**Background**

Schools, colleges and home laboratories look at thin specimens on glass slides, lit from below. They need a binocular compound microscope with LED light, 40X to 2500X, that pupils can use for hours and put away afterwards. It is a middle-priced product: cost matters, but worn or sinking movements would bring it back. About 20,000 a year are planned. The maker produces small metal and plastic instruments.

**Goals**

- Take four standard objectives (4, 10, 40, 100X) and 10X or 25X eyepieces.
- Move the slide by at least 60 x 18 mm, with the forearms at rest on the bench.
- Open at least 8 mm below focus, to change slides.
- Read fine focus to 0.003 mm or finer.
- Keep the specimen's height when a hand rests on the stage with 10 N.
- Never crush a slide when someone focuses too far.
- Suit eyes 55 to 70 mm apart, and correct one eye by 4 dioptres either way.
- Let two people share it without moving it.

**Constraints**

- Parked, it goes into a cupboard bay 200 mm wide, 320 deep and 400 high. Mass at most 4 kg.
- Objectives: RMS thread 20.32 mm x 36 TPI, shoulder 45 mm from the specimen, tube length 160 mm, cover glass 0.17 mm. Eyepiece barrels: 23.2 mm.
- Slides: 76 x 26 mm, 1 to 1.2 mm thick.
- Supply: 5 V adapter, 0.5 A at most, plug 5.5 x 2.1 mm.
- Use indoors at 5 to 40 °C. The stage is wiped with 70% ethanol. Spilt liquid must not stay near the electrics.
- The maker grinds no glass, and nobody scrapes or laps sliding faces by hand.

**Design reasoning**

**What the optics fix**

The standards set the heights. The specimen lies 45 mm below the objective's shoulder, and the objectives are corrected for a finite tube of 160 mm. Whatever moves for focus or eye spacing must therefore leave the path above the objective alone.

The mechanical loads are small: the weight of the stage, for which I allow 15 N, and a hand of 10 N. The difficulty is stillness. At 100X the front of the objective is 0.25 mm above the specimen, so 0.08 mm above the cover glass.

**Lift the stage, keep the head still**

Moving only the nosepiece by the 8 mm needed for slide changes would alter the tube by 8/160, or 5%. Moving the whole head would carry the prisms and the user's eyes with it. So the stage and condenser rise together, and the arm holds the optics.

The stroke is 11 mm. A 1 mm slide is in focus 5.5 mm above the parked height, with 10.5 mm of fall below that. The base ends the fall and an adjustable screw ends the rise.

**A closed arm on a wide base**

The arm is a hollow column 38 mm wide with side walls of about 4.5 mm. The rack's channel opens its front over the lower half. Opening the upper half too, at the back, would be cheaper, but a slit section twists far more. Closed, that half has 4 x 1097² x 4.4/132 = 160,000 mm⁴ against 132 x 4.4³/3 = 3,750 mm⁴, about 40 times as much. Steel cores can't be drawn out of this bent hollow, so the arm is gravity die-cast in A356 round sand cores.

The base is 140 mm wide, die-cast in A380 with 2.5 mm walls. Moulded ABS rests lie on either side for the hands.

**One guide and two speeds of focus**

The focus slide is an aluminium dovetail 83 mm long, which stays inside the arm's guide over the whole stroke. A brass strip (gib) behind four set screws takes up its play. The stage's two guides and the condenser's have the same, twelve screws in all, and that replaces scraping.

The coarse pinion has 13 teeth of module 0.5 and moves the rack π x 0.5 x 13 = 20.4 mm a turn. Two 13:41 reductions would still give 2 mm a turn, and a hundred divisions of 0.02 mm. Four give 20.4 x (13/41)⁴ = 0.206 mm a turn, or 0.0021 mm a division. The train fits inside the right coarse knob, on two axes 10.8 mm apart, and uses the same compound gear three times.

Stage and hand together put 25 N x 3.25 mm = 81 N mm on the pinion. A wave washer pressed to 60 N brakes the coarse knob. At a friction of 0.1, on mean radii of 11.6 and 8.6 mm, it holds 60 x 0.1 x 20.2 = 121 N mm. A knurled ring sets the washer between about 50 and 90 N.

**Protecting the slide**

The stop screw is set 0.5 mm past focus, because slides vary. The fronts of the 40X and 100X objectives therefore retract by 2.5 mm on springs. Wire of 0.6 mm, a mean diameter of 12.9 mm and four coils give 0.154 N/mm. Pressed in by 9 mm, that is 1.4 N, and about 1.5 N at the stop.

**A stage worked from below**

The stage plate slides fore and aft on a bed, and a bar slides across it with the slide holder. Knobs at the plate's edge would lift the forearm and widen the parked instrument. Two coaxial knobs hang under the right side instead, 66 to 101 mm above the bench when parked. Each turns a pinion on a rack. Pins in grooves limit travel to 70 x 21 mm.

The bed is zinc, on which the aluminium plate runs without galling. The cross bar is black anodised for the same reason.

**Two eyes at a constant tube length**

Tubes that slide apart from 55 to 70 mm lengthen each path by 7.5 mm, again about 5% of the tube. Here both prism housings swing about the incoming beam, with each eye 38.5 mm from the hinge. Spacing runs from 77 mm with the housings level to 2 x 38.5 x cos 51.5° = 48 mm folded, and the path doesn't change.

One bought prism tilts the beam to 30° above level. At 45° the eyepieces would reach about 388 mm, close under the cupboard's 400; at 30° they reach 354. The head turns on a 40 mm ring dovetail under three screws, of which one is a thumbscrew. The left eyetube screws 3 mm either way.

**Light and liquid**

A 1 W LED under a collector lens feeds an Abbe condenser with an iris. It draws about 0.3 A, so 1.5 W at 5 V. An aluminium plate behind the LED board spreads its heat, and slots in the base let air through. The tray has matching slots straight below. The dimmer board begins 2 mm to the side of them, so liquid dropping straight falls past it.

**How the pieces are made**

- **Die castings:** base, stage, carriage, head and housings. They need draft, even walls and stock on the faces that are milled.
- **Injection-moulded ABS:** knobs, covers, tray and lamp housing, with walls near 2 mm and straight pulls where possible.
- **Turned:** tubes, barrels and shafts. Lens seats and threads that must be concentric are cut in one chucking.
- **Hobbed or milled:** racks and pinions.
- **Metal injection moulded:** the compound gear, 60,000 a year.
- **Blanked:** slide holder, finger, stop plate and detent leaf.

All lenses and prisms are bought, as are the iris, switch, socket, potentiometer, wave washers and screws.

**Order of assembly**

The focus sleeve with its brake is bonded into the arm. The carriage enters the guide from below, so the base must come later. Pinion, gears and knobs follow, then stop plate and nosepiece. The stage is built apart and screwed to the carriage, and the condenser follows. Then come the base, the boards and the tray. The head is built and collimated by shifting its tube plates, and is clamped on last, with the objectives and eyepieces.

**Check against the brief**

- **Cupboard bay:** met, 173 x 279 x 354 mm parked, of 200 x 320 x 400. In use the cross bar reaches 129 mm to the right of the axis. Left there, it makes the width 199 mm, so the slide should be centred before parking.
- **Mass:** met, 3.4 of 4 kg.
- **Magnification:** met, 40X to 1000X with 10X eyepieces and 2500X with spare 25X ones, which aren't drawn. At an aperture of 1.25, little new detail appears beyond about 1250X.
- **Threads, barrels, 45 mm distance and slides:** met, with 20.32 mm x 36 TPI, 23.2 mm, 200.5 - 155.5 = 45 mm and 76 x 26 mm. Image quality with the 160 mm tube is to be tested: a relay lens and a tube lens in the head carry the objective's image on to the eyepieces.
- **Slide travel:** met, 70 x 21 mm for 60 x 18. However, the 100X touches the holder if it is swung in within about 7 mm of one end of the sideways travel, and the closed finger within 12 mm of the other. Until the holder's corner and the finger are lowered or cut back, the user must centre the slide first.
- **Forearms at rest:** to be tested with users.
- **Opening:** met, 10.3 mm with the thickest slide, for 8.
- **Fine focus:** met, 0.0021 mm a division, for 0.003.
- **Holding height:** to be tested. At the 60 N setting the brake doesn't slip, with 121 against 81 N mm. Loosened to 30 N it would have 61 and slip under the hand, so a boss behind the ring meets the arm after 0.15 mm of loosening. The washer loses 60 N a millimetre, so it still presses with 51 N and holds 51 x 0.1 x 20.2 = 103 N mm; the coarse knob can't be set lighter than that. How far the stage tilts and bends under the hand isn't worked out.
- **Slide protection:** met by calculation. About 1.5 N, 18 mm out over the stage's opening, bends a 1 mm slide to 1.5 x 18 x 6/26 = 6.2 MPa; plain glass breaks at some 30. It relies on the stop screw being set.
- **Eye spacing:** met, 48 to 77 mm, for 55 to 70.
- **Eye correction:** met. A 10X eyepiece (f 25) needs 0.625 mm a dioptre, so 3 mm gives 4.8.
- **Sharing:** met, the head turns all round once its thumbscrew is eased.
- **Supply:** met, 0.3 of 0.5 A, and the socket takes the 5.5 x 2.1 mm plug.
- **Spills, ethanol and 5 to 40 °C:** to be tested. Nothing is sealed; dust is kept out only by overlapping lips. The lamp's insulated wires pass under the base's slots and can get wet and lead liquid down to the dimmer board, so they must be rerouted clear of the slots.
- **Wear:** not shown. The gibs take up play, but the life of guides, brake and gears must be worked out and tested.
- **Cost:** not costed.

Two more faults are unsolved. The field's edge is dimmer than its middle, most of all at 4X. At 4X the iris doesn't control the aperture and is left open. Both need a condenser whose top lens swings out; here it is glued in.

design.py (build123d, millimetres) builds the pieces and their assembly, and ends with product, the parts list, where each made piece names the folder of its shop programs. Its other words: bodies: what moves as one, the first standing still; joins: how the copies of a body hold; joints: a tree, each at 0 in the pose drawn; after: joints that move first; stops: copies that meet at the end of a range; loops: pins that close a linkage; couples: gears, screws, belts and cables; followers: pushed along until they touch; springs: their two ends; order: each copy with the way it comes from, and how far; show: about six seconds of the product at work; along: threaded on before the wire is fixed; limbs: a latch, tab or flap that bends as part of its piece; yearly: how many are made in a year; spec: the ratings, loads, sizes and flows of such a product; harnesses: wires and cables with their ends, holds and runs, cut to length. Part 1 of 3:

FILE: design.py
"""Binocular compound LED microscope, 40X-2500X. The optical axis is z; the user sits at -y."""
from collections import namedtuple
from functools import cache
from math import acos, cos, degrees, pi, radians, sin, sqrt, tan

from build123d import *


X, Y, Z = Vector(1, 0, 0), Vector(0, 1, 0), Vector(0, 0, 1)
CUT, KEEP = Mode.SUBTRACT, Mode.INTERSECT
Drill = namedtuple("Drill", "at way d depth kind sink", defaults=("", 0))  # kind: "tap" or "ream"
Thread = namedtuple("Thread", "male d pitch start end")
Gear = namedtuple("Gear", "module teeth shift", defaults=(0,))
Rack = namedtuple("Rack", "centre along up first last")  # gaps are counted from the one at centre
Dovetail = namedtuple("Dovetail", "middle half wide narrow side flank", defaults=(1, 76))  # half width at the level "wide"; side: where its gib lies
Gib = namedtuple("Gib", "way plane ends wall screws")  # ends and screws lie along the plane's normal; the screws' threads begin at wall
# A turned piece from z = start upward, in steps (diameter, up to z) or cones (diameter, diameter, up to z).
Turned = namedtuple("Turned", "start outer inner threads knurls", defaults=((), (), ()))  # threads and hidden knurls are cut, but drawn smooth

PITCH = {2: 0.4, 2.5: 0.45, 3: 0.5, 4: 0.7, 5: 0.8, 20: 0.75, 25: 0.75}
RMS, RMS_PITCH = 20.32, 0.706  # RMS objective thread
OCULAR = 23.2  # standard eyepiece bore
STOCK, PLAY = 0.5, 0.05  # machining stock, play of a key
GIB_T, GIB_SEAT, GIB_SCREW, FILM = 2, 0.6, (2.5, 6), 0.005  # each guide's gib is set up to a film of damping grease on either flank
WALL, SHELL = 2.5, 2  # die castings, mouldings
MODULE, BACKLASH = 0.5, 0.05

# Base
BASE_W, BASE_FRONT, BASE_REAR, BASE_R = 70, -59, 121, 10  # half width
SPINE_W, SPINE_FRONT = 30, -70
TRAY_Z, BASE_Z, PLINTH_Z, REST_H = 6, 16, 59, 10
DECK = [(-80, 26), (68, 40), (130, 40)]  # y, z
SPINE = [(-80, 43), (-36, 44, 100), (68, 55, 100), (130, 55)]
FEET = [(x, y) for x in (-56, 56) for y in (-42, 104)]
PEG_X, PEG_YS = 48, (-20, 94)
PANEL_W, PANEL_Y, PANEL_TOP = 47, 119, 37
SWITCH_X, JACK_X, BLANK_X, SOCKET_Z = 33, 5, -22, 27
ROCKER_Z, ROCKER_TILT, ROCKER_HEEL = 1, 10, (8, -2)
# In the switch, a sprung plunger in the rocker's stem rides over the middle terminal and tips the contact blade that lies on it
STEM_D, STEM_L, PLUNGER_D, SWITCH_SPRING = 4, 7.5, 2.5, (2.4, 0.35, 5)  # outside, wire, fitted length
CONTACT_ARM, CONTACT_W, CONTACT_T, CONTACT_TILT = 6.4, 2.4, 0.5, 10  # half length, half width
SWITCH_FLOOR, FULCRUM_Z, CONTACT_X, CONTACT_PLAY = -11, -8.5, 5, 0.2
WHEEL, WHEEL_D, WHEEL_Z, WHEEL_H = (54, 62), 36, 25.5, 5.5
BOARD_T, LED_Z = 1.6, 52
DIMMER_BOARD, DIMMER_POSTS = (14, 64, 33, 91), [(38, 38), (52, 86)]
POT_LUGS = [(WHEEL[0] - 0.5, WHEEL[1] + y) for y in (-4.4, 4.4)]
LED_BOARD, LED_POSTS = (-16, 16, -25.5, 25.5), [(0, -21), (0, 21)]
LED_LEADS, PAD_T, SINK_T, SINK = (0, 11), 0.3, 2, (-20, 20, -26, 26)
LAMP_SPIGOT, LAMP_BORE, SPIGOT_H, RUN_OUT, LAMP_H, LAMP_SEAT = 38, 32.5, 4.5, 1.5, 26.5, 20
LAMP_THREAD = Thread(True, LAMP_SPIGOT, 1, PLINTH_Z + RUN_OUT, PLINTH_Z + SPIGOT_H)  # with the housing unscrewed, the condenser drops out of its mount
VENTS = [(x - 1.6, x + 1.6, 28, 50) for x in (-10.5, -3.5, 3.5, 10.5)]

# Arm and focus drive
ARM_W, ARM_FRONT, ARM_THROAT, ARM_REAR, LEDGE_Z = 19, 58, 75, 112, 155
RING_D, RING_Z, RING_TOP, RING_FLOOR, RING_BORE, LIGHT_D = 54, 229, 245, 236, 40.4, 16
FOCUS_Y, FOCUS_Z, FALL, RISE = 79.9, 108.5, 5, 6
PINION = Gear(MODULE, 13, 0.3)
SMALL, LARGE = Gear(0.4, 13, 0.3), Gear(0.4, 41, -0.3)  # four meshes give 0.2 mm a turn
LAY = SMALL.module * (SMALL.teeth + LARGE.teeth) / 2
MESH = MODULE * (PINION.teeth / 2 + PINION.shift)
FINE_D, FINE_END, FINE_X, COARSE_X, COARSE_END, COARSE_D = 2.5, 61, 51.5, 24.5, 51, 44
COARSE_HUB, FINE_HUB, FINE_SCREW_X, FLAT_R, FLAT_W = 22.05, 52, 57.5, 1, 2  # the set screws' flats also place the fine knobs along their shaft
FINE_SEAT = FINE_HUB - 0.2  # a push on a fine knob lays its washer flat before it can yield
FINE_BUSH = Turned(COARSE_END - SHELL, [(5, COARSE_END), (10, FINE_SEAT)], [(FINE_D + 0.03, FINE_SEAT)])
SLEEVE = Turned(-22, [(13.5, -19), (13.95, 19), (16, 23.5), (14.5, 25), (16, 29), (18.5, 30.5)], [(8.05, 7), (5.48, 30.5)],
                [Thread(True, 16, 1, 19, 23.5)])
# The ring's boss meets the arm before the washer falls below 50 N
TENSION_RING = Turned(19.15, [(24, 19.5), (41, 42, 20), (42, 24)], [(16, 22.5), (31, 24)], [Thread(False, 16, 1, 19.15, 22.5)], [(20, 24)])
# A washer keyed to the sleeve keeps the knob's drag off the tension ring
KEYWAY, TAB_WASHER = (3, 7, (19, 23.4)), (30.4, 22.5, 23.5)  # width, floor, ends; diameter, from, to
TAB_HOLE = [(7.15, 1.4), (8.1, 1.4), (8.1, 8.1, 6.6), (-8.1, 8.1, 8), (-8.1, -8.1, 8), (8.1, -8.1, 6.6), (8.1, -1.4), (7.15, -1.4)]
KNOB_MOUNT = Turned(24.9, [(40, 29)], [(16.1, 29)])
FOCUS_PINION = Turned(-34, [(8, -12), (5.4, -5), (7.8, 5), (5.43, 33.7)], [(3, 33.7)], [], [(-34, -24)])
OUTPUT_WHEEL = Turned(30.7, [(16.96, 33.7)], [(5.46, 33.7)])
KEY_D, KEY_R = 1.5, 2.7  # round key between these two
SUN = Turned(39.3, [(6.24, 43.3)], [(2.48, 43.3)])
TRAIN = [(LAY, 0, 30.7), (0, 0, 33.8), (LAY, 0, 36.2)]
FOCUS_WAY, SLIDE_TOP = Dovetail(0, 13, 66, ARM_FRONT - 0.2, flank=60), 147
FOCUS_GIB = Gib(FOCUS_WAY, Plane.XY, (62, 153), ARM_W, (74, 94, 124, 144))
FOCUS_RACK = Rack((0, FOCUS_Y - MESH, FOCUS_Z), Z, Y, -6, 6)
RACK_Z, RACK_TOP, STOP_Y, STOP_T = 86, 142, 68, 3
CARRIAGE_Z, CARRIAGE_Y, WEB_Y, SHELF_Z = 64, 47, 50, 125.5

# Stage
STAGE_W, STAGE_FRONT, STAGE_REAR, STAGE_Z, STAGE_TOP = 62.5, -54, 56, 132, 149
BED_Z, BED_REAR, BAR_TOP, BAR_ENDS = 131.5, 46, 149.3, (-58, 78)
X_TRAVEL, Y_TRAVEL = (-19, 51), (-20, 1)
Y_WAY, X_WAY = Dovetail(0, 42, 139, BED_Z, -1), Dovetail(39, 8.2, 144.3, BAR_TOP)
Y_GIB, X_GIB = Gib(Y_WAY, Plane.XZ, (-55, 53), -48.7, (-40, 0, 40)), Gib(X_WAY, Plane.YZ, (-62, 62), STAGE_REAR, (-50, 0, 50))
NOSE_RELIEF = (25.2, 30)  # a cone under the stage clears the raised condenser: diameter, angle
CHANNEL = (32.5, 40.5, 140.8)  # the X rack runs here: y, y, floor
POST, X_GEAR, Y_GEAR = (55, 29.5), Gear(MODULE, 16), Gear(MODULE, 24)
X_RACK = Rack((POST[0], POST[1] + MODULE * X_GEAR.teeth / 2, 142.8), X, -Y, -35, 13)
Y_RACK = Rack((POST[0] - MODULE * Y_GEAR.teeth / 2, POST[1], 129.8), Y, X, -16, 4)
X_RACK_BAR = (-30, 77, X_RACK.centre[1] - MODULE, 40, X_WAY.wide - 3, X_WAY.wide)
Y_RACK_BAR = (31.5, Y_RACK.centre[0] + MODULE, 2, 38, BED_Z - 3.5, BED_Z)
X_PIN, Y_PIN = (50, 43.8), (-28, 0)
TICK = 0.15  # depth of the engraving
X_SCALE, Y_SCALE = ((-20, 48.8), X, 80), ((58, -51), Y, 31)  # first tick, step, number
VERNIER, TICK_L = ((64.2, -50), Y * 0.9, 11), 3.5
STAGE_POST = Turned(93, [(7, 8, 93.5), (8, 132), (9.96, 141)], [(4.1, 141)], [Thread(True, 8, 1, 93, 100)])
Y_PINION = Turned(99, [(10, 128), (13, STAGE_Z)], [(8.05, STAGE_Z)], [], [(112, 124)])
X_PINION = Turned(141, [(9, 144)], [(3.97, 144)])
AXLE_D, AXLE_Z, AXLE_KNURL, COVER_Z, POST_BORE_TOP = 4, (76, 144), 8, 124.5, 144.6
X_WASHER, X_SPRING = (4.3, 9, 0.8), (6.5, 0.8, 8)  # a soft spring, so that the drag hardly depends on how far the knob is pressed on
X_HUB = STAGE_POST.start - X_WASHER[2] - X_SPRING[2]
HOLDER_T, PIVOT, JAW = 1.5, (-73, 35), (23, 24)  # the corner takes a 76 x 26 slide, ISO 8037
HOLDER = [(32, 6, 2), (32, 48.5, 2), (-81.5, 48.5, 10), (-81.5, 27.5, 7), (-59, 27.5, 3), (-55, JAW[1], 2), (-38, JAW[1], 2),
          (-32, 29, 2), (6, 29, 2), (12, JAW[1], 2), (19, JAW[1], 0.8), (20, JAW[1] + 3, 1.5), (25, JAW[1] + 3, 2), (25, JAW[1] - 2, 1.5),
          (JAW[0], JAW[1] - 3, 0.8), (JAW[0], 6, 2)]
HOLDER_SCREWS, X_VERNIER = [(17, 40), (-42, 40)], ((-1, 44.9), X * 0.9, 11, BAR_TOP + HOLDER_T)
FINGER_T, FINGER_W, FINGER_HUB, TAB_W, FINGER_AIM, FINGER_OPEN = 1.2, 8, 8, 5, -64, 30
JOGGLE, TAB = [(11, 0), (4, -25), (2.5, 0)], [(15, 0), (9, 25)]  # legs: length, slope
BLADE = [(0, -4), (29, -4, 40), (46, 1.5, 1.2), (46, 4.5, 1.2), (30, 9, 3), (19, 4, 5), (0, 4)]  # its ramp pushes the slide's corner at 42 degrees
COIL_R, COIL_WIRE, COILS, COIL_PITCH, LEG, LEG_R, WIND_UP = 5, 0.7, 3, 0.8, 1.1, 1, 70
FINGER_CAP = Turned(-0.1, [(5, 1.25), (16.5, 5), (16.5, 13, 7)])
CAP_ROOM = (3.5, 7, 5.6)  # radii and ceiling of the spring's room

# Condenser
CARRIER_W, CARRIER_Y, CARRIER_Z, CARRIER_RING, CARRIER_TOP = 18, 32, 69, 104, 112
RAIL_WAY, RAIL_TOP, RIB = Dovetail(0, 10, 43, CARRIAGE_Y), 119, (2.5, 82, 100)
RAIL_GIB = Gib(RAIL_WAY, Plane.XY, (70, 111), CARRIER_W, (75, 106))
LIFT_Y, LIFT_Z, LIFT_TRAVEL, LIFT_PIN = 38.7, 88, (-1, 6), (6.2, 78)  # it stands lowered, and clears the lamp with the stage right down
GROOVE_Y = 41  # floor of the groove for the rail's rack
RAIL_RACK = Rack((0, LIFT_Y + MESH, LIFT_Z), Z, -Y, -3, 6)
LIFT_PINION = Turned(-34, [(7.95, -10), (5.4, -3), (7.8, 3), (4.95, 18.5)], [], [], [(-34, -22)])
MOUNT_R, MOUNT_Z = 22.5, 108
LIP_D, LIP_TOP = 42, CARRIER_RING + 1  # the condenser's shoulder lies under this lip of the carrier, and so keeps the mount down
MOUNT = Turned(LIP_TOP + 0.2, [(2 * MOUNT_R, CARRIER_TOP), (54, 114), (54, 53, 114.5)], [(36.05, 114.5)])
MOUNT_ROOM, CENTRING_SPRING = 46.5, (4.4, 0.7, 10.5)  # the mount floats between two screws and a spring
IRIS_Z, IRIS_D, LEVER_AT, LEVER_SWING, LEVER_Z = 95.5, 37, -112, (-50, 20), 99
LEVER_SLOT = (20.5, LEVER_AT + LEVER_SWING[0] + 4, LEVER_AT + LEVER_SWING[1] - 4, 8)  # radius, from, to, width
# An Abbe condenser of f 12.5 and aperture 1.25 in oil
CONDENSER = Turned(IRIS_Z, [(44, 45, 96), (45, CARRIER_RING), (36, 131.5), (26, 16.5, 139.4), (16.5, 142.3), (16.5, 15.5, 142.8)],
                   [(IRIS_D + 0.1, 102), (32.1, 125.7), (31, 126), (31, 14.1, 139.3), (14.1, 142.4), (12, 142.8)])
FILTER_D, FILTER_T, FILTER_PIVOT = 32, 1.5, (20.6, 0)

# Nosepiece, from the point where the objectives' axes meet
SHOULDER_Z, APEX, TILT, TURRET_POSE = 200.5, 63, 18, 25
DISC_TOP, DISC_RIM, DISC_Z, TURRET_R, SEAT_D = -43, -47.6, -52.6, 31, 22.5
TURRET = Turned(-64.3, [(18, 2 * TURRET_R, -57.1), (2 * TURRET_R, DISC_Z)], [(9.5, -61.8), (6.03, DISC_Z)])
TURRET_WASHER = (9.1, 0.8, 2.8)  # outside, width, fitted height: its five turns take up the scatter of the stud's length
NOTCH_D, NOTCH_R, BALL_D = 2, 31.3, 3  # the leaf's hole cups the ball
LEAF, LEAF_T, LEAF_W, LEAF_R, LEAF_HOLE, BALL_AT, LUG_Y = [(5.2, 0), (9.5, 10)], 0.2, 10, 1.5, 2.6, 7, 34.46
LEAF_FREE = 8  # degrees of overbend: about 4 N on the seated ball, 7 N on the rim
THREAD_ROOM = (50, 56, 0.9)  # a ring cut from the disc's face clears an RMS thread of the full 5 mm
BARREL_TOP = [(21.5, -11.5), (23.5, -6), (22, 0), (19.3, 1.2), (RMS, 4), (RMS, 19.4, 4.5)]
BARREL_ENDS = [Thread(True, RMS, RMS_PITCH, 1.2, 4.5)], [(-11.5, -6)]
BARREL_4 = Turned(-26, [(18.5, 19.5, -25.5), (19.5, -14), *BARREL_TOP], [(8, -8.7), (10.1, -4), (15, 4.5)], *BARREL_ENDS)
BARREL_10 = Turned(-37.6, [(11, 17.5, -36), (17.5, -29.5), (20.5, -15), *BARREL_TOP], [(6, -36), (8.1, -23.7), (10.1, -19), (15, 4.5)], *BARREL_ENDS)
BARREL_40 = Turned(-40.5, [(17, 18.5, -39.8), (18.5, -33.5), (20.5, -15), *BARREL_TOP], [(13.05, -32), (15, 4.5)], *BARREL_ENDS)
# Each front lens goes in from the tip against a shoulder, and lies 0.05 behind the rim
LENS_CELL = Turned(-44.3, [(7, 13, -42.2), (13, -32), (14.8, -29)], [(5.52, -41.35), (4.5, -40.6), (6.02, -37.5), (7.02, -35.5), (8.02, -29)])
OIL_CELL = Turned(-44.75, [(5.6, 13, -42.2), *LENS_CELL.outer[1:]], [(4.52, -44.4), (3.6, -43.9), (6.02, -41.6), (7.02, -38.95), (8.02, -31.2), (9.02, -29)])
BACK_STOP = Turned(-26.5, [(11.5, -14), (14.95, -9)], [(9, -9)])
NOSE_SPRING, RETRACT = (13.5, 0.6, 15), 2.5  # outside, wire, fitted length

# Head: its frame has z along the hinge, from where that meets the optical axis
HEAD_Z, INCLINE, HEAD_W, HEAD_FLOOR, HEAD_FACE, HEAD_WALL = 259.5, 30, 29, -13.5, 36, 4
CROWN, CROWN_R, HEAD_R = (-35, -34.5), 71, 8
HEAD_RING = Turned(236.5, [(40, 237), (40, 36, 240.6), (36, RING_TOP), (52, 246)], [(14.05, 239.3), (21, 246)])  # the inclining prism stands on the step
LITTROW_W, LITTROW_Z, PRISM_WINDOW = 14, HEAD_RING.inner[0][1] - HEAD_Z, (-9, 9, -9, 7)  # its back lies on the window's rear wall
CLAMP_Z, CLAMP_TIP, CLAMP_AT = 240.5, 18.91, 170
RING_RELIEF = tuple(X.rotate(Axis.Z, CLAMP_AT) * 2.5)[:2]  # the head slides this far toward its thumbscrew, out from under the two fixed screws
EYE_X, DROOP, FOLDED = 38.5, 4, 51.5  # eye spacing 77 level, 48 folded
HUB_R, HUB_JOINT, HOUSING_REAR, HOUSING_WALL, HOUSING_FRONT, SEAM = 18, 69, 38, 97, 100, 25
HOUSING = [(0, 0), (25.2, -20), (58.5, -20, 19.5), (58.5, 20, 19.5), (18, 20), (9, 15)]
SLANT = ((30, HOUSING_REAR), 39)
PRISM_W, PRISM_T, PRISM_Z, ROOM_END, TONGUE = 18, 18, {1: 46, -1: 77}, {1: -9.5, -1: 8}, (22.8, 31.4)
PLATE_TOP, BOSS_TOP, TUBE_TOP = 105, 106.5, 137.5
PLATE_SCREWS = [(49.2, -12.6), (24, 14.5)]
HINGE_BORE, HINGE_THREAD = 22, Thread(True, 20, 0.75, 1.2, 4)  # the hollow axle passes the eyepieces' 18 mm field
HINGE_AXLE = Turned(-6.9, [(28, -4.9), (HINGE_BORE - 0.05, 0), (18.9, 1.2), (HINGE_THREAD.d, 4)], [(18.1, -2), (17, 4)], [HINGE_THREAD])
TUBE_FOOT, TUBE_THREAD = [(25, 105.3), (23.9, BOSS_TOP)], Thread(True, 25, 0.75, 101, 105.3)
EYETUBE = Turned(101, [*TUBE_FOOT, (27.5, 122), (27.5, 30.5, 123.5), (30.5, 137), (30.5, 29.5, TUBE_TOP)], [(20, 117), (OCULAR, TUBE_TOP)], [TUBE_THREAD])
DIOPTER_BASE = Turned(101, [*TUBE_FOOT, (30, 108.5), (25.8, 117.5), (28, 123)], [(20, 115), (23.6, 123)], [TUBE_THREAD, Thread(True, 28, 1.5, 117.5, 123)])
DIOPTER_TUBE = Turned(111.5, [(32.2, 130), (34, 136.5), (34, 32, TUBE_TOP)], [(28.2, 115), (28, 123), (28.4, 126), (OCULAR, TUBE_TOP)],
                      [Thread(False, 28, 1.5, 115, 123)], [(130, 136.5)])
DIOPTER_TICKS = [Vector(16.45, 0, 114.3).rotate(Axis.Z, angle) for angle in range(15, 360, 30)]
EYEPIECE = Turned(-18, [(OCULAR - 0.05, 0), (29.5, 31.5), (29.5, 28, 32.3)], [(21.1, 8), (20, 13), (18.1, 29.5), (14.5, 31), (18, 19.5, 32.1), (26.5, 32.3)])
FIELD_STOP = Turned(-12, [(21.05, -9)], [(18, -9)])

# Lenses: diameter, rim, upper and lower bulge, what is bought, and the bulges' diameters if a flat land surrounds them
GLASS = 1.517
LENSES = {"Collector lens": (30, 1.5, 5.5, 0, "plano-convex lens with frosted back"),
          "Condenser lens": (32, 3, 3, 6, "biconvex lens"),
          "Condenser top lens": (14, 3.2, 0, 7, "plano-convex lens"),
          "Doublet 4X": (10, 3, 0.8, 0, "achromatic doublet"),
          "Rear doublet": (10, 3, 0.9, 0, "achromatic doublet"),
          "Middle doublet": (8, 2.5, 0.7, 0, "achromatic doublet"),
          "Front lens 40X": (5.5, 2.9, 0.88, 0, "plano-convex lens", 4.2),  # these four pass an aperture of 0.65
          "Small doublet": (6, 2.1, 0.9, -0.24, "achromatic doublet"),
          "Doublet 40X": (7, 1.5, 0.91, 0, "achromatic doublet"),
          "Rear lens 40X": (8, 1.5, 1.03, -1, "meniscus lens", 8, 6),
          "Front lens 100X": (4.5, 0.3, 1.03, 0, "immersion front lens", 2.15),  # these five pass 1.25 in oil
          "Second lens 100X": (6, 0.5, 2.06, -0.65, "meniscus lens", 5, 3.6),
          "Third lens 100X": (7, 0.6, 1.43, -0.36, "meniscus lens"),
          "Doublet 100X": (8, 1.2, 0.68, 0.66, "achromatic doublet"),
          "Rear lens 100X": (9, 0.6, 1.39, -0.84, "meniscus lens", 9, 5),
          "Relay lens": (14, 2.5, 0, -0.4, "plano-concave lens"),
          "Tube lens": (18, 4, 0, 0.68, "achromatic doublet"),
          "Field lens": (21, 1.5, 0, 2.8, "plano-convex lens"),
          "Eye lens": (18, 4, 0, 2.3, "achromatic doublet")}
# Wave washers: bore, diameter, thickness, fitted and free height, newtons as fitted
WAVE_WASHERS = {"Tension washer": (16.2, 30, 0.25, 1.4, 2.4, 60), "Hinge washer": (22.3, 28, 0.5, 0.9, 1.7, 120),
                "Y washer": (8.2, 14, 0.15, 0.6, 1.1, 25), "Fine washer": (2.7, 10, 0.07, 0.2, 0.5, 10.3), "Pinion washer": (5.3, 9, 0.12, 0.5, 0.8, 18),
                "Filter washer": (2.2, 4.5, 0.05, 0.5, 0.65, 4)}


def polar(r, angle, z=0):
    return Vector(r * cos(radians(angle)), r * sin(radians(angle)), z)


def radial(r, angle, z, *sizes):
    return Drill(polar(r, angle, z), polar(-1, angle), *sizes)


def mating(holes, grip, d, depth):
    """The tapped holes behind clearance holes."""
    return [Drill(Vector(h.at) + h.way * grip, h.way, d, depth, "tap") for h in holes]


def moved(place, holes):
    return [h._replace(at=(place * Pos(h.at)).position, way=(place * Pos(h.way)).position - place.position) for h in holes]


def seat(sizes, step, rim_above=0):
    """The place of a lens at a step of a bore."""
    return Pos(0, 0, sizes.inner[step][-1] + rim_above)


def half_width(way, level):
    return way.half - abs(level - way.wide) / tan(radians(way.flank))


def gib_holes(gib, start, *sizes):
    """Holes that point at a gib's back."""
    level = (gib.way.wide + gib.way.narrow) / 2
    return [Drill(gib.plane.from_local_coords((start, level, along)), gib.plane.x_dir * -gib.way.side, *sizes) for along in gib.screws]


def gib_back(way):
    return way.middle + way.side * (half_width(way, (way.wide + way.narrow) / 2) + FILM + GIB_T)


def gib_taps(gib):
    return gib_holes(gib, gib.wall, GIB_SCREW[0], round(abs(gib.wall - gib_back(gib.way)) + 1.5), "tap")


def gib_seats(gib):
    """Flat seats for the screws' tips, which also keep the gib from travelling."""
    return gib_holes(gib, gib_back(gib.way), GIB_SCREW[0] + 0.1, GIB_SEAT)


def on(hole, sunk=0):
    """The place of a screw in a hole."""
    return Plane(Vector(hole.at) + hole.way * sunk, z_dir=-hole.way).location


FOCUS = Plane((0, FOCUS_Y, FOCUS_Z), -Y, X).location
FOCUS_LEFT = FOCUS * Rot(180, 0, 0)
FINE_KNOBS = [FOCUS * Rot(0, 0, 60) * Rot(flip, 0, 0) for flip in (0, 180)]
LIFT = Plane((0, LIFT_Y, LIFT_Z), Y, X).location
NOSE = Pos(0, 0, SHOULDER_Z + APEX) * Rot(-TILT, 0, 0)
PORTS = [Rot(0, 0, 90 * k) * Rot(TILT, 0, 0) * Pos(0, 0, -APEX) for k in range(4)]
P40, P100, P4, P10 = (NOSE * Rot(0, 0, TURRET_POSE) * port for port in PORTS)
LEAF_PLACE = Plane((0, LUG_Y + LEAF_T, DISC_TOP), -Z, -Y).location
BALL = NOSE * LEAF_PLACE * Pos(LEAF[0][0], 0, LEAF_T / 2) * Rot(0, -LEAF[1][1], 0) * Pos(BALL_AT, 0, (LEAF_T + sqrt(BALL_D**2 - LEAF_HOLE**2)) / 2)
HINGE = Rot(90 - INCLINE, 0, 0)
HEAD = Pos(0, 0, HEAD_Z) * HINGE
RIGHT, LEFT = HEAD * Rot(0, 0, -DROOP), HEAD * Rot(0, 0, DROOP)
EYES = [RIGHT * Pos(EYE_X, 0), LEFT * Pos(-EYE_X, 0)]
FINGER = Pos(*PIVOT, BAR_TOP + HOLDER_T + 0.1) * Rot(0, 0, FINGER_AIM)
SWITCH, JACK, BLANK = (Plane((x, PANEL_Y, SOCKET_Z), X, Y).location for x in (SWITCH_X, JACK_X, BLANK_X))
ROCKER, CONTACT = SWITCH * Pos(0, 0, ROCKER_Z) * Rot(0, -ROCKER_TILT, 0), SWITCH * Pos(0, 0, FULCRUM_Z) * Rot(0, CONTACT_TILT, 0)

# Holes
FOOT_TAPS = [Drill((x, y, BASE_Z), Z, 3, 10, "tap") for x, y in FEET]
BOARD_TAPS = [Drill((x, y, BASE_Z), Z, 3, 6, "tap") for x, y in DIMMER_POSTS] + [Drill((x, y, LED_Z), Z, 3, 8.5, "tap") for x, y in LED_POSTS]
ARM_BOLTS = [Drill((x, y, PLINTH_Z - 4), Z, 5.5, 5) for x, y in ((-13, 73), (13, 73), (0, 106))]
# These two lean outward, so that the drill passes the arm
STOP_BOLTS = [Drill((s * 15.5, 70, LEDGE_Z + STOP_T), -Z.rotate(Axis.Y, s * 7), 2.2, 4.5, sink=5.1) for s in (-1, 1)]
STOP_TAP = Drill((0, STOP_Y, LEDGE_Z + STOP_T), -Z, 3, 5, "tap")
GIB_SEATS = [h for gib in (FOCUS_GIB, Y_GIB, X_GIB, RAIL_GIB) for h in gib_seats(gib)]
DISC_BOLTS = [Drill((x, 7, DISC_Z), Z, 3.4, 11, sink=7.2) for x in (-13, 13)]
LEAF_TAPS = [Drill((x, LUG_Y, DISC_TOP - 2.3), -Y, 2, 4.6, "tap") for x in (-2.5, 2.5)]
RAIL_BOLTS = [Drill((0, RAIL_WAY.wide, z), Y, 3.4, 9, sink=6.9) for z in (69, 109)]
RACK_BOLTS = [Drill((0, FOCUS_Y - MESH + MODULE, z), -Y, 3.4, 12, sink=6.8) for z in (92, 126)]
SIDE_TAPS = [Drill((ARM_W, 52.5, z), -X, 2.5, 8.5, "tap") for z in (73, 97, 121)]
BED_BOLTS = [Drill((x, y, SHELF_Z), Z, 4.5, 7) for x in (-25, 25) for y in (27, 39)]
Y_RACK_BOLTS = [Drill((36, y, BED_Z - 3.5), Z, 3.4, 5) for y in (7, 33)]
X_RACK_BOLTS = [Drill((x, 37, X_WAY.wide - 3), Z, 2.2, 4, sink=4.5) for x in (-25, 28)]
COVER_TAPS = [Drill((58.5, y, STAGE_Z), Z, 3, 6, "tap") for y in (14, 51.7)]
FINGER_PIN = Drill((FINGER * Pos(-6.4, 0, -0.1)).position, -Z, 2.03, 3, "ream")
CENTRING_TAPS = [radial(34, a, MOUNT_Z, 4, 13, "tap") for a in (-30, -150)]
CONDENSER_TAP = radial(MOUNT_R, -90, MOUNT_Z, 3, 6, "tap")
IRIS_TAP = radial(22.5, -76, 100.9, 2, 5, "tap")
FILTER_TAP = Drill((*FILTER_PIVOT, IRIS_Z), Z, 2, 5.5, "tap")
LIFT_TAP = Drill((LIFT_PIN[0], CARRIER_Y, LIFT_PIN[1]), Y, 3, 12.5, "tap")
LIFT_END_TAP = Drill((0, 0, 18.5), -Z, 3, 6.5, "tap")
CLAMP_TAPS = [radial(RING_D / 2, a, CLAMP_Z, 4, 8.5, "tap") for a in range(CLAMP_AT, CLAMP_AT + 360, 120)]
RING_BOLTS = [Drill((x, 0, HEAD_FLOOR + HEAD_WALL), -Z, 3.4, 5) for x in (-14, 14)]
RING_TAPS = mating(moved(Pos(0, 0, HEAD_Z), RING_BOLTS), HEAD_WALL, 3, 11)
DIOPTER_TAP = radial(16.1, -90, 113.5, 2, 3, "tap")
FINE_HOLES = [radial(17.8, 0, FINE_SCREW_X, 3.2, 4), radial(5.4, 0, FINE_SCREW_X, 2.9, 5)]
COARSE_BORE, LIFT_BORE = Drill((0, 0, COARSE_HUB), Z, 7.92, 13, "ream"), Drill((0, 0, -CARRIER_W), -Z, 7.88, 16.5, "ream")
Y_BORE, X_BORE = Drill((0, 0, COVER_Z - 0.3), -Z, 9.92, 27, "ream"), Drill((0, 0, X_HUB), -Z, 3.94, 10, "ream")
PIVOT_BOLT, PIVOT_TAP = Drill((*PIVOT, BAR_TOP), Z, 2.2, 3, sink=4.5), Drill((0, 0, FINGER_CAP.start), Z, 2, 4.3, "tap")
LAY_HOLE = Drill((LAY, 0, 29), -Z, 2.48, 6, "ream")
SPRING_HOLES = [Drill((COIL_R, -LEG_R, FINGER_T), -Z, 0.8, 2), Drill((COIL_R, LEG_R, CAP_ROOM[2]), Z, 0.8, 2.5)]
BASE_HOLES = FOOT_TAPS + BOARD_TAPS + ARM_BOLTS
ARM_HOLES = [Drill((ARM_W, FOCUS_Y, FOCUS_Z), -X, 14, 40, "ream"), *mating(ARM_BOLTS, 4, 5, 10), *mating(STOP_BOLTS, STOP_T, 2, 6),
             *gib_taps(FOCUS_GIB), *CLAMP_TAPS, *moved(NOSE, mating(DISC_BOLTS, DISC_TOP - DISC_Z, 3, 8))]
SLIDE_HOLES = mating(RAIL_BOLTS, WEB_Y - RAIL_WAY.wide, 3, 10.5) + mating(RACK_BOLTS, RACK_BOLTS[0].at[1] - FOCUS_WAY.wide, 3, 7)
CARRIAGE_HOLES = SIDE_TAPS + BED_BOLTS + [Drill((0, CARRIAGE_Y, h.at[2]), Y, 3.4, 4) for h in RAIL_BOLTS]
BED_HOLES = mating(BED_BOLTS, BED_Z - SHELF_Z, 4, 9) + mating(Y_RACK_BOLTS, 3.5, 3, 9)
STAGE_HOLES = [*COVER_TAPS, Drill((*X_PIN, STAGE_Z), Z, 2.98, 14, "ream"), Drill((*Y_PIN, 140), Z, 2.98, 6, "ream"),
               *gib_holes(Y_GIB, -STAGE_W, 3, 5), *gib_taps(Y_GIB), *gib_taps(X_GIB)]
BAR_HOLES = mating(X_RACK_BOLTS, 3, 2, 6) + [Drill((x, y, BAR_TOP), -Z, 3, 6.5, "tap") for x, y in HOLDER_SCREWS]
HOLDER_HOLES = [PIVOT_BOLT, FINGER_PIN]
CARRIER_HOLES = [Drill((-CARRIER_W, LIFT_Y, LIFT_Z), X, 8, 23, "ream"), Drill((-CARRIER_W, LIFT_Y, LIFT_Z), X, 5, 38, "ream"),
                 *CENTRING_TAPS, LIFT_TAP, *gib_taps(RAIL_GIB), radial(26.5, -90, MOUNT_Z, 5, 5), Drill((0, MOUNT_R, MOUNT_Z), Y, 4.6, CENTRING_SPRING[2])]
DISC_HOLES = [*moved(PORTS[0], [Drill((0, 0, 4), Z, LIGHT_D, 19)]), Drill((0, 0, DISC_Z), Z, 5, 12, "tap"), *DISC_BOLTS, *LEAF_TAPS]
SPANNER_HOLES = [Drill((x, 0, HINGE_AXLE.start), Z, 2, 1) for x in (-11.5, 11.5)]
HEAD_HOLES = [*RING_BOLTS, *moved(HINGE, [Drill((0, 0, HEAD_FACE), -Z, HINGE_BORE, 6, "ream")])]


def cover_bolts(side):
    return [Drill((side * 28.5, s * (20 - (HOUSING_FRONT - z) * tan(radians(1))), z), -Y * s, 2.2, 3, sink=4.5) for s in (-1, 1) for z in (46, 91)]


def housing_holes(side):
    taps = [Drill((0, 0, HEAD_FACE), Z, HINGE_THREAD.d, 11.5, "tap"), Drill((0, 0, HUB_JOINT), -Z, HINGE_THREAD.d, 6.5, "tap")]
    hinge = taps if side > 0 else [Drill((0, 0, HUB_JOINT), Z, HINGE_BORE, 5, "ream")]
    return [*hinge, Drill((side * EYE_X, 0, HOUSING_FRONT), -Z, 20, 4.5), *mating(cover_bolts(side), SHELL + 0.1, 2, 5),
            *[Drill((side * x, y, HOUSING_FRONT), -Z, 2.5, 4, "tap") for x, y in PLATE_SCREWS]]


# Features

def outline(points):
    """A face within corners (u, v) or rounded corners (u, v, radius)."""
    with BuildSketch() as sketch:
        turning = sum(a[0] * b[1] - a[1] * b[0] for a, b in zip(points, points[1:] + points[:1]))
        Polygon(*[p[:2] for p in (points if turning > 0 else points[::-1])], align=None)
        for u, v, r in (p for p in points if len(p) == 3 and p[2]):
            fillet(sketch.vertices().sort_by_distance((u, v, 0))[0], r)
    return sketch.face()


def prism(points, start, end, plane=Plane.XY, draft=0):
    """An outline extruded from start to end; it narrows by draft."""
    with BuildPart() as part:
        with BuildSketch():
            add(outline(points))
        extrude(amount=abs(end - start), taper=draft)
    return (part.part if end > start else part.part.mirror(Plane.XY)).moved(plane.offset(start).location)


def block(u0, u1, v0, v1, start, end, r=0, draft=0, plane=Plane.XY):
    if draft < 0:  # it widens
        g = -abs(end - start) * tan(radians(draft))
        return block(u0 - g, u1 + g, v0 - g, v1 + g, end, start, r and r + g, -draft, plane)
    return prism([(u0, v0, r), (u1, v0, r), (u1, v1, r), (u0, v1, r)], start, end, plane, draft)


def pocket(u0, u1, v0, v1, start, end, r=3, draft=3):
    """A cored pocket with a rounded floor."""
    with BuildPart() as part:
        add(block(u0, u1, v0, v1, start, end, r, draft))
        fillet(part.edges().group_by(Axis.Z)[-1 if end > start else 0], 1)
    return part.part


def revolved(points):
    with BuildPart() as part:
        with BuildSketch(Plane.XZ):
            add(outline(points))
        revolve(axis=Axis.Z)
    return part.part


def rod(d, start, end, at=(0, 0), draft=0):
    """A cylinder along z, or a cone that narrows from start by draft."""
    return revolved([(0, start), (d / 2, start), (d / 2 - abs(end - start) * tan(radians(draft)), end), (0, end)]).moved(Pos(*at))


def contour(start, steps):
    """Steps of a turned piece as points (radius, z)."""
    points = []
    for *d, z in steps:
        points += [(d[0] / 2, start), (d[-1] / 2, z)]
        start = z
    return list(dict.fromkeys(points))


def drill(holes):
    cuts = []
    for h in holes:
        pitch = PITCH[h.d] if h.kind == "tap" else 0
        r, deep = (h.d - pitch) / 2, h.depth + 2 * pitch
        mouth = [(h.sink / 2, 1), (h.sink / 2, 0), (r, r - h.sink / 2)] if h.sink else [(h.d / 2, h.d / 5)]
        points = [(0, mouth[0][1]), *mouth, (h.d / 2, -h.depth), (r, -h.depth), (r, -deep), (0, -deep - 0.6 * r)]
        cuts.append(revolved(list(dict.fromkeys(points))).moved(on(h)))
    if cuts:
        add(cuts, mode=CUT)


def drilled(blank, holes):
    with BuildPart() as part:
        add(blank)
        drill(holes)
    return part.part


def dovetail(way, groove=False):
    """Corners (across, level) of a dovetail, or of its groove, which has room for the gib."""
    room = lambda s: groove * (FILM + (GIB_T + 0.1) * (s == way.side))
    return [(way.middle + s * (half_width(way, level) + room(s)), level) for s, level in ((-1, way.wide), (1, way.wide), (1, way.narrow), (-1, way.narrow))]


def gib_section(way):
    edge = 0.3 if way.narrow > way.wide else -0.3
    low, high = way.wide + edge, way.narrow - edge
    return [(way.middle + way.side * (half_width(way, level) + FILM + t), level) for t, level in ((0, low), (GIB_T, low), (GIB_T, high), (0, high))]


def make_gib(gib):
    with BuildPart() as part:
        add(prism(gib_section(gib.way), *gib.ends, gib.plane))
        add([rod(h.d, 1, -h.depth).moved(on(h)) for h in gib_seats(gib)], mode=CUT)
    return part.part


def slot(a, b, d, start, end, plane=Plane.XY):
    with BuildPart() as part:
        with BuildSketch(plane.offset(start)):
            SlotCenterPoint((Vector(a) + Vector(b)) / 2, b, d)
        extrude(amount=end - start)
    return part.part


def toothed(gear, start, end):
    """An involute spur gear of 20 degrees, with a tooth on +x."""
    m, n, shift = gear
    involute = lambda a: tan(a) - a
    base, root, tip = m * n / 2 * cos(radians(20)), m * (n / 2 + shift - 1.25), m * (n / 2 + shift + 1)
    at_base = (pi / 2 + 2 * shift * tan(radians(20)) - BACKLASH / m) / n + involute(radians(20))
    low = max(base, root)
    flank = [(r, degrees(at_base - involute(acos(base / r)))) for r in (low, (low + tip) / 2, tip)]
    with BuildLine() as tooth:
        for s in (-1, 1):
            ThreePointArc(*[polar(r, s * half) for r, half in flank])
            if root < low:
                Line(polar(root, s * flank[0][1]), polar(low, s * flank[0][1]))
        Line(polar(tip, -flank[2][1]), polar(tip, flank[2][1]))
        Line(polar(root, flank[0][1]), polar(root, 360 / n - flank[0][1]))
    with BuildPart() as part:
        extrude(Face(Wire([edge.rotate(Axis.Z, 360 * k / n) for k in range(n) for edge in tooth.edges()])), end - start, Z)
    return part.part.moved(Pos(0, 0, start))


def cut_rack(rack):
    half = lambda v: pi * MODULE / 4 + BACKLASH / 2 + v * tan(radians(20))
    gap = prism([(s * half(v), v) for s, v in ((-1, -1.25 * MODULE), (1, -1.25 * MODULE), (1, 1.1 * MODULE), (-1, 1.1 * MODULE))],
                -6, 6, Plane(rack.centre, rack.along, rack.along.cross(rack.up)))
    add([gap.moved(Pos(rack.along * k * pi * MODULE)) for k in range(rack.first, rack.last + 1)], mode=CUT)


def engrave(first, step, count, top=STAGE_TOP):
    plane = Plane((*first, top), Z, Y if step.X else X)
    tick = prism([(-TICK, 0), (TICK, -2 * TICK), (TICK, 2 * TICK)], 0, TICK_L, plane)
    add([tick.moved(Pos(step * k)) for k in range(count)], mode=CUT)


def flute(d, count, width, start, end, draft=1):
    """Grip flutes round a knob; they widen from start."""
    with PolarLocations(d / 2 + width / 5, count, 180 / count):
        add(rod(width, start, end, draft=-draft), mode=CUT)


def corners(legs, t):
    """The middle line of a bent strip that starts on z = 0."""
    points = [Vector(0, t / 2)]
    for length, slope in legs:
        points.append(points[-1] + polar(length, slope))
    return points


def strip(legs, t, width, r):
    points, slopes = corners(legs, t), [slope for _, slope in legs]
    sides = {1: [], -1: []}
    for p, before, after in zip(points, [slopes[0], *slopes], [*slopes, slopes[-1]]):
        for s, side in sides.items():
            q = p + polar(s * t / 2 / cos(radians(after - before) / 2), 90 + (before + after) / 2)
            side.append((q.X, q.Y, 0 if before == after else r if s * (after - before) > 0 else r + t))
    return prism(sides[-1] + sides[1][::-1], -width / 2, width / 2, Plane.XZ)


def make_turned(sizes, holes=()):
    outer = contour(sizes.start, sizes.outer)
    with BuildPart() as part:
        add(revolved(outer + contour(sizes.start, sizes.inner or [(0, outer[-1][1])])[::-1]))
        drill(holes)
    return part.part


def make_knurled(sizes, holes=()):
    """A turned piece with a straight knurl of 0.8 pitch on its widest step."""
    r = max(contour(sizes.start, sizes.outer))[0]
    with BuildPart() as part:
        add(make_turned(sizes, holes))
        with PolarLocations(r, round(2 * pi * r / 0.8)):
            add(prism([(-0.2, 0), (0.1, -0.3), (0.1, 0.3)], *sizes.knurls[0]), mode=CUT)
    return part.part


def make_ring(bore, d, h):
    return make_turned(Turned(0, [(d, h)], [(bore, h)]))


def make_coil_spring(d, wire, length):
    return make_ring(d - 2 * wire, d, length)  # coils are drawn as a tube


def make_pinion(sizes, gear, holes=()):
    """A turned piece with teeth on its step of the gear's tip diameter."""
    with BuildPart() as part:
        add(make_turned(sizes, holes))
        add(rod(40, *face_width(sizes, gear)).cut(toothed(gear, *face_width(sizes, gear))), mode=CUT)
    return part.part


def face_width(sizes, gear):
    return [z for r, z in contour(sizes.start, sizes.outer) if abs(r - gear.module * (gear.teeth / 2 + gear.shift + 1)) < 0.01]


# Base

def under(line, lift=0):
    """The room below a side line (y, z)."""
    return prism([(line[0][0], 0), *[(y, z + lift, *r) for y, z, *r in line], (line[-1][0], 0)], -100, 100, Plane.YZ)


def plan(inset, end, draft):
    """The base's outline from its rim to the height end: the wide body and the spine."""
    return [block(inset - w, w - inset, front + inset, BASE_REAR - inset, BASE_Z, end, max(r - inset, 1.5), draft)
            for w, front, r in ((BASE_W, BASE_FRONT, BASE_R), (SPINE_W, SPINE_FRONT, 6))]


def capped(solid, line, lift, r):
    """A solid cut off at a side line, with that edge rounded."""
    with BuildPart() as part:
        add(solid)
        add(under(line, lift), mode=KEEP)
        top = [e for f in part.faces() if f.normal_at().Z > 0.9 for e in f.edges()]
        if r:
            fillet([e for e in top if top.count(e) == 1], r)
    return part.part


@cache
def base_form(inset):
    body, spine = plan(inset, PLINTH_Z, 1.5)
    with BuildPart() as plinth:
        for z, w, front, rear in ((40, 26, -38, 120), (PLINTH_Z + 1, 23.5, -30, 118.5)):
            with BuildSketch(Plane.XY.offset(z)), Locations((0, (front + rear) / 2)):
                RectangleRounded(2 * (w - inset), rear - front - 2 * inset, 6 - inset)
        loft()
    with BuildPart() as part:
        add(capped(body, DECK, -inset, 1.5 if inset else 0))
        add(capped(spine, SPINE, -inset, 1 if inset else 2))
        add(capped(plinth.part, [(-80, PLINTH_Z), (130, PLINTH_Z)], -1.6 * inset, 1))
    return part.part


def wheel_window():
    return block(WHEEL[1] - 14, WHEEL[1] + 14, WHEEL_Z - 1.3, WHEEL_Z + WHEEL_H + 1.3, BASE_W + 1, BASE_W - 5, 1, 3, Plane.YZ)


def lamp_hole():
    return rod(LAMP_BORE, LAMP_THREAD.end, PLINTH_Z - 4.5, draft=-3)


def base_casting():
    with BuildPart() as room:
        add(base_form(WALL))
        add([rod(8 - 1 * (h.at[2] > BASE_Z), h.at[2], PLINTH_Z, h.at[:2], -2) for h in FOOT_TAPS + BOARD_TAPS], mode=CUT)
    with BuildPart() as part:
        add(base_form(0))
        add(room.part, mode=CUT)
        add(block(-PANEL_W - 1.2, PANEL_W + 1.2, 112, 130, BASE_Z, PANEL_TOP + 0.5, draft=2), mode=CUT)
        add(wheel_window(), mode=CUT)
        add(rod(LAMP_SPIGOT + 2 * STOCK, PLINTH_Z, LAMP_THREAD.end, draft=3))
        add(lamp_hole(), mode=CUT)
        add([block(*vent, PLINTH_Z - 5, PLINTH_Z + 1, 1.2, 4) for vent in VENTS], mode=CUT)
        add([rod(5.2, 26, 41, (s * PEG_X, y), 2) for s in (-1, 1) for y in PEG_YS], mode=CUT)
    return part.part


def make_base():
    with BuildPart() as part:
        add(base_casting())
        add(make_ring(LAMP_SPIGOT, 42, SPIGOT_H).moved(Pos(0, 0, PLINTH_Z)), mode=CUT)
        drill(BASE_HOLES)
    return part.part


def rest_form(inset):
    left, right, front, rear = SPINE_W - 0.4 + inset, BASE_W - inset, BASE_FRONT + inset, BASE_REAR - inset
    plan = [(left, front, 3.5 - inset), (right, front, BASE_R - inset), (right, rear, BASE_R - inset), (left, rear, 3.5 - inset)]
    return capped(prism(plan, 26, 52, draft=1), DECK, REST_H - inset, 2.8 - inset)


def make_rest(side):
    with BuildPart() as part:
        add(rest_form(0))
        add(rest_form(SHELL), mode=CUT)
        add(under(DECK), mode=CUT)
        for y in PEG_YS:
            z = min(DECK[1][1], DECK[0][1] + (y - DECK[0][0]) * (DECK[1][1] - DECK[0][1]) / (DECK[1][0] - DECK[0][0]))
            add(rod(4, z + REST_H - 1, z - 3, (PEG_X, y), 0.6))
    return part.part if side > 0 else part.part.mirror(Plane.YZ)


def panel_openings():
    return [block(-9.6, 9.6, -6.5, 6.5, 1, -3).moved(SWITCH), rod(8.2, 1, -3).moved(JACK), rod(10, 1, -3).moved(BLANK)]

def make_tray():
    with BuildPart() as part:
        add(plan(BASE_REAR - PANEL_Y, TRAY_Z, 3))
        fillet(part.edges().group_by(Axis.Z)[0], 1.5)
        add(plan(BASE_REAR - PANEL_Y + SHELL, TRAY_Z + SHELL, 3), mode=CUT)
        add([rod(7.5, BASE_Z, TRAY_Z + 1, at, -1) for at in FEET])
        add([rod(3.4, TRAY_Z, BASE_Z, at, -0.6) for at in FEET], mode=CUT)
        add(block(-PANEL_W, PANEL_W, PANEL_Y - SHELL, PANEL_Y + 2, BASE_Z, PANEL_TOP, draft=0.6))
        split(bisect_by=Plane.ZX.offset(PANEL_Y), keep=Keep.BOTTOM)
        add(panel_openings(), mode=CUT)
        add([block(*vent, TRAY_Z + SHELL, TRAY_Z, 1.2, 4) for vent in VENTS], mode=CUT)  # air comes in, and what is spilt through the vents runs out
    return part.part


def make_lamp_housing():
    ribs = []
    for k in range(4):
        r, z = 22.4 - 0.35 * k, 5.7 * k
        ribs += [(r, z), (r, z + 3.5), (r - 1.8, z + 3.7), (r - 1.8, z + 5.5)]
    with BuildPart() as part:
        add(revolved([*ribs[:-1], (18.2, LAMP_H), (16.7, LAMP_H), (15.3, LAMP_SEAT + 2.5), (15.05, LAMP_SEAT), (13.5, LAMP_SEAT), (13.6, LAMP_SEAT - 1.5),
                      (17.8, LAMP_SEAT - 1.5), (LAMP_SPIGOT / 2, SPIGOT_H + 0.5), (LAMP_SPIGOT / 2, RUN_OUT), (LAMP_SPIGOT / 2 + 0.3, 0)]))
    return part.part


def make_thumbwheel():
    with BuildPart() as part:
        add(rod(WHEEL_D, 0, WHEEL_H, draft=1))
        flute(WHEEL_D, 36, 2, 0, WHEEL_H)
        add(rod(WHEEL_D - 5, 0, WHEEL_H - SHELL, draft=2), mode=CUT)
        add(rod(10, WHEEL_H - 1, 0, draft=1))
        add(rod(5.92, 0, WHEEL_H).cut(block(-4, 4, 1.48, 4, 0, WHEEL_H)), mode=CUT)  # 6 mm D shaft
    return part.part


def make_board(size, posts, lugs=()):
    with BuildPart() as part:
        add(block(*size, 0, BOARD_T))
        add([rod(3.2, 0, BOARD_T, at) for at in posts] + [rod(2, 0, BOARD_T, at) for at in lugs], mode=CUT)
    return part.part


def make_cooler(size, t):
    """The LED board's heat sink, or the pad between them."""
    with BuildPart() as part:
        add(block(*size, 0, t, 3))
        add([rod(9, 0, t, LED_LEADS), *[rod(3.4, 0, t, at) for at in LED_POSTS]], mode=CUT)
    return part.part


# Arm and focus drive

def both_ways(points, half, draft):
    """A side outline (y, z), drafted to both sides from the middle."""
    with BuildPart() as part:
        add(prism(points, 0, half, Plane.YZ, draft))
        mirror(about=Plane.YZ)
    return part.part


@cache
def arm_form():
    front, foot, ledge = ARM_FRONT - 1.5, PLINTH_Z - 1.5, LEDGE_Z + 1.5
    slope = lambda y: SHOULDER_Z + APEX + (DISC_TOP - 1.5) / cos(radians(TILT)) - y * tan(radians(TILT))
    with BuildPart() as ring:
        add(revolved([(0, 212), (10, 212.5), (24.5, 225), (25, RING_Z - 0.8), (RING_D / 2, RING_Z), (RING_D / 2, 250), (0, 250)]))
        add(both_ways([(-30, slope(-30)), (30, slope(30)), (30, RING_TOP + 1.5), (-30, RING_TOP + 1.5)], 30, 1.5), mode=KEEP)
    with BuildPart() as part:
        add(both_ways([(front, foot), (ARM_REAR, foot), (ARM_REAR, 219.5, 12), (20, 239), (8, 239), (8, RING_Z + 0.5), (18, RING_Z + 0.5),
                       (ARM_THROAT, 200, 12), (ARM_THROAT, ledge), (front, ledge)], ARM_W, 1))
        sides = [e for f in part.faces().filter_by(Axis.X) for e in f.edges()]
        fillet([e for e in sides if e.center().Y > 100 or e.center().Z > 225 and e.center().Y > 30 or e.center().Z > 237], 2.5)
        add(ring.part)
    return part.part


def arm_cores():
    """The hollow column with the rack's channel, and the light's way"""
    with BuildPart() as column:
        add(prism([(79, 42), (100, 42), (100, 72), (107.5, 80), (107.5, 215.5, 8), (42, 229.5), (42, 222.5), (79, 203.5, 14)], -14.5, 14.5, Plane.YZ))
        fillet([e for f in column.faces().filter_by(Axis.X) for e in f.edges()], 1.5)
        add([block(-8, 8, 44, 80, 42, LEDGE_Z - 2.5), block(-8, 8, 44, 72, 42, LEDGE_Z + 8),
             block(-14.5, 14.5, 68.5, 85, 74, LEDGE_Z - 8, 1.5)])
    return [column.part, revolved([(0, 202), (6, 202), (6, RING_FLOOR + 1.5), (18.5, RING_FLOOR + 1.5), (18.5, 257), (0, 257)])]


def make_arm():
    with BuildPart() as part:
        add(arm_form())
        add(arm_cores(), mode=CUT)
        add(block(-40, 40, -40, 120, PLINTH_Z, RING_TOP), mode=KEEP)
        add(block(-20, 20, 50, ARM_FRONT, 50, 160), mode=CUT)
        add(block(-20, 20, 50, ARM_THROAT - 0.2, LEDGE_Z, 160), mode=CUT)
        add(prism(dovetail(FOCUS_WAY, True), 50, 160), mode=CUT)
        add(block(-30, 30, -20, 42, DISC_TOP - 10, DISC_TOP).moved(NOSE), mode=CUT)
        add([rod(RING_BORE, RING_FLOOR, 250), rod(RING_BORE, RING_FLOOR, 250, RING_RELIEF), rod(LIGHT_D, 200, 250)], mode=CUT)
        drill(ARM_HOLES)
    return part.part


def make_stop_plate():
    with BuildPart() as part:
        add(block(-ARM_W, ARM_W, ARM_FRONT, ARM_THROAT - 0.4, LEDGE_Z, LEDGE_Z + STOP_T, 1.5))
        drill([*STOP_BOLTS, STOP_TAP])
    return part.part


def make_sleeve():
    with BuildPart() as part:
        add(make_turned(SLEEVE))
        add(block(2.5, 8, -8, 8, -6, 6), mode=CUT)  # window for the rack
        add(slot(*[(0, z) for z in KEYWAY[2]], *KEYWAY[:2], 9, Plane.YZ), mode=CUT)
    return part.part


def make_tab_washer():
    with BuildPart() as part:
        add(rod(*TAB_WASHER))
        add(prism(TAB_HOLE, *TAB_WASHER[1:]), mode=CUT)
    return part.part


def make_focus_pinion():
    with BuildPart() as part:
        add(make_pinion(FOCUS_PINION, PINION))
        add(slot((0, OUTPUT_WHEEL.start), (0, 36), KEY_D, KEY_R - KEY_D / 2, 4, Plane.YZ), mode=CUT)
    return part.part


def make_output_wheel():
    with BuildPart() as part:
        add(make_pinion(OUTPUT_WHEEL, LARGE))
        add(block(0, KEY_R + KEY_D / 2 + PLAY, -KEY_D / 2 - 0.01, KEY_D / 2 + 0.01, 30, 35), mode=CUT)
    return part.part


def make_compound_gear():
    with BuildPart() as part:
        add([toothed(SMALL, 0, 3.3), toothed(LARGE, 3.3, 5.3)])
        add(rod(FINE_D + 0.1, 0, 6), mode=CUT)
    return part.part


def coarse_knob_moulding(geared):
    with BuildPart() as part:
        add(rod(COARSE_D, COARSE_X, COARSE_END, draft=0.6))
        chamfer(part.edges().sort_by(Axis.Z)[-1], 1)
        flute(COARSE_D, 36, 1.8, COARSE_X, COARSE_END, 0.6)
        add(rod(40.25, COARSE_X, COARSE_END - SHELL, draft=0.6), mode=CUT)
        if geared:  # the lay pin's outer seat
            add(rod(5.5, 41.8, COARSE_END - 1, (LAY, 0), -1))
            add(rod(FINE_D + 0.05, 41.8, 46, (LAY, 0)), mode=CUT)
            add(rod(1.5, COARSE_END, COARSE_END - 0.3, (19.3, 0), 10), mode=CUT)  # index of the fine scale
        else:  # hub on the pinion's knurl
            add(rod(12, COARSE_HUB, COARSE_END - 1, draft=-0.6))
            add(rod(7.5, COARSE_HUB, COARSE_END - SHELL, draft=0.6), mode=CUT)
        add(rod(FINE_BUSH.outer[0][0] - 0.08, 46, COARSE_END), mode=CUT)
    return part.part


def make_coarse_knob(geared):
    return drilled(coarse_knob_moulding(geared), [] if geared else [COARSE_BORE])


def fine_knob_moulding():
    with BuildPart() as part:
        add(revolved([(17.9, FINE_X), (17.4, 55.5), (17, 65, 4), (5, 66.8, 50), (0, 66.8), (0, 64.6), (1.2, 64.5),
                      (1.28, FINE_HUB), (5.2, FINE_HUB), (5.4, 64), (14.9, 63, 2), (15.4, FINE_X)]))
        with PolarLocations(0, 100):  # one tick is 0.002 mm
            add(block(17.6, 18.2, -0.15, 0.15, FINE_X, 54.5), mode=CUT)
    return part.part


@cache
def make_fine_knob():
    return drilled(fine_knob_moulding(), FINE_HOLES)


def make_fine_shaft():
    with BuildPart() as part:
        add(rod(FINE_D, -FINE_END, FINE_END))
        add([block(FLAT_R, 2, -2, 2, z - FLAT_W / 2, z + FLAT_W / 2) for z in (-FINE_SCREW_X, FINE_SCREW_X)], mode=CUT)
    return part.part


def make_focus_slide():
    with BuildPart() as part:
        add(block(-FOCUS_WAY.half, FOCUS_WAY.half, WEB_Y, FOCUS_WAY.narrow, CARRIAGE_Z, BED_Z - 0.5))
        add(prism(dovetail(FOCUS_WAY), CARRIAGE_Z, SLIDE_TOP))
        drill(SLIDE_HOLES)
    return part.part


def make_rack(size, rack, holes):
    with BuildPart() as part:
        add(block(*size))
        cut_rack(rack)
        drill(holes)
    return part.part


def make_focus_rack():
    return make_rack((-5, 5, FOCUS_WAY.wide, FOCUS_RACK.centre[1] + MODULE, RACK_Z, RACK_TOP), FOCUS_RACK, RACK_BOLTS)
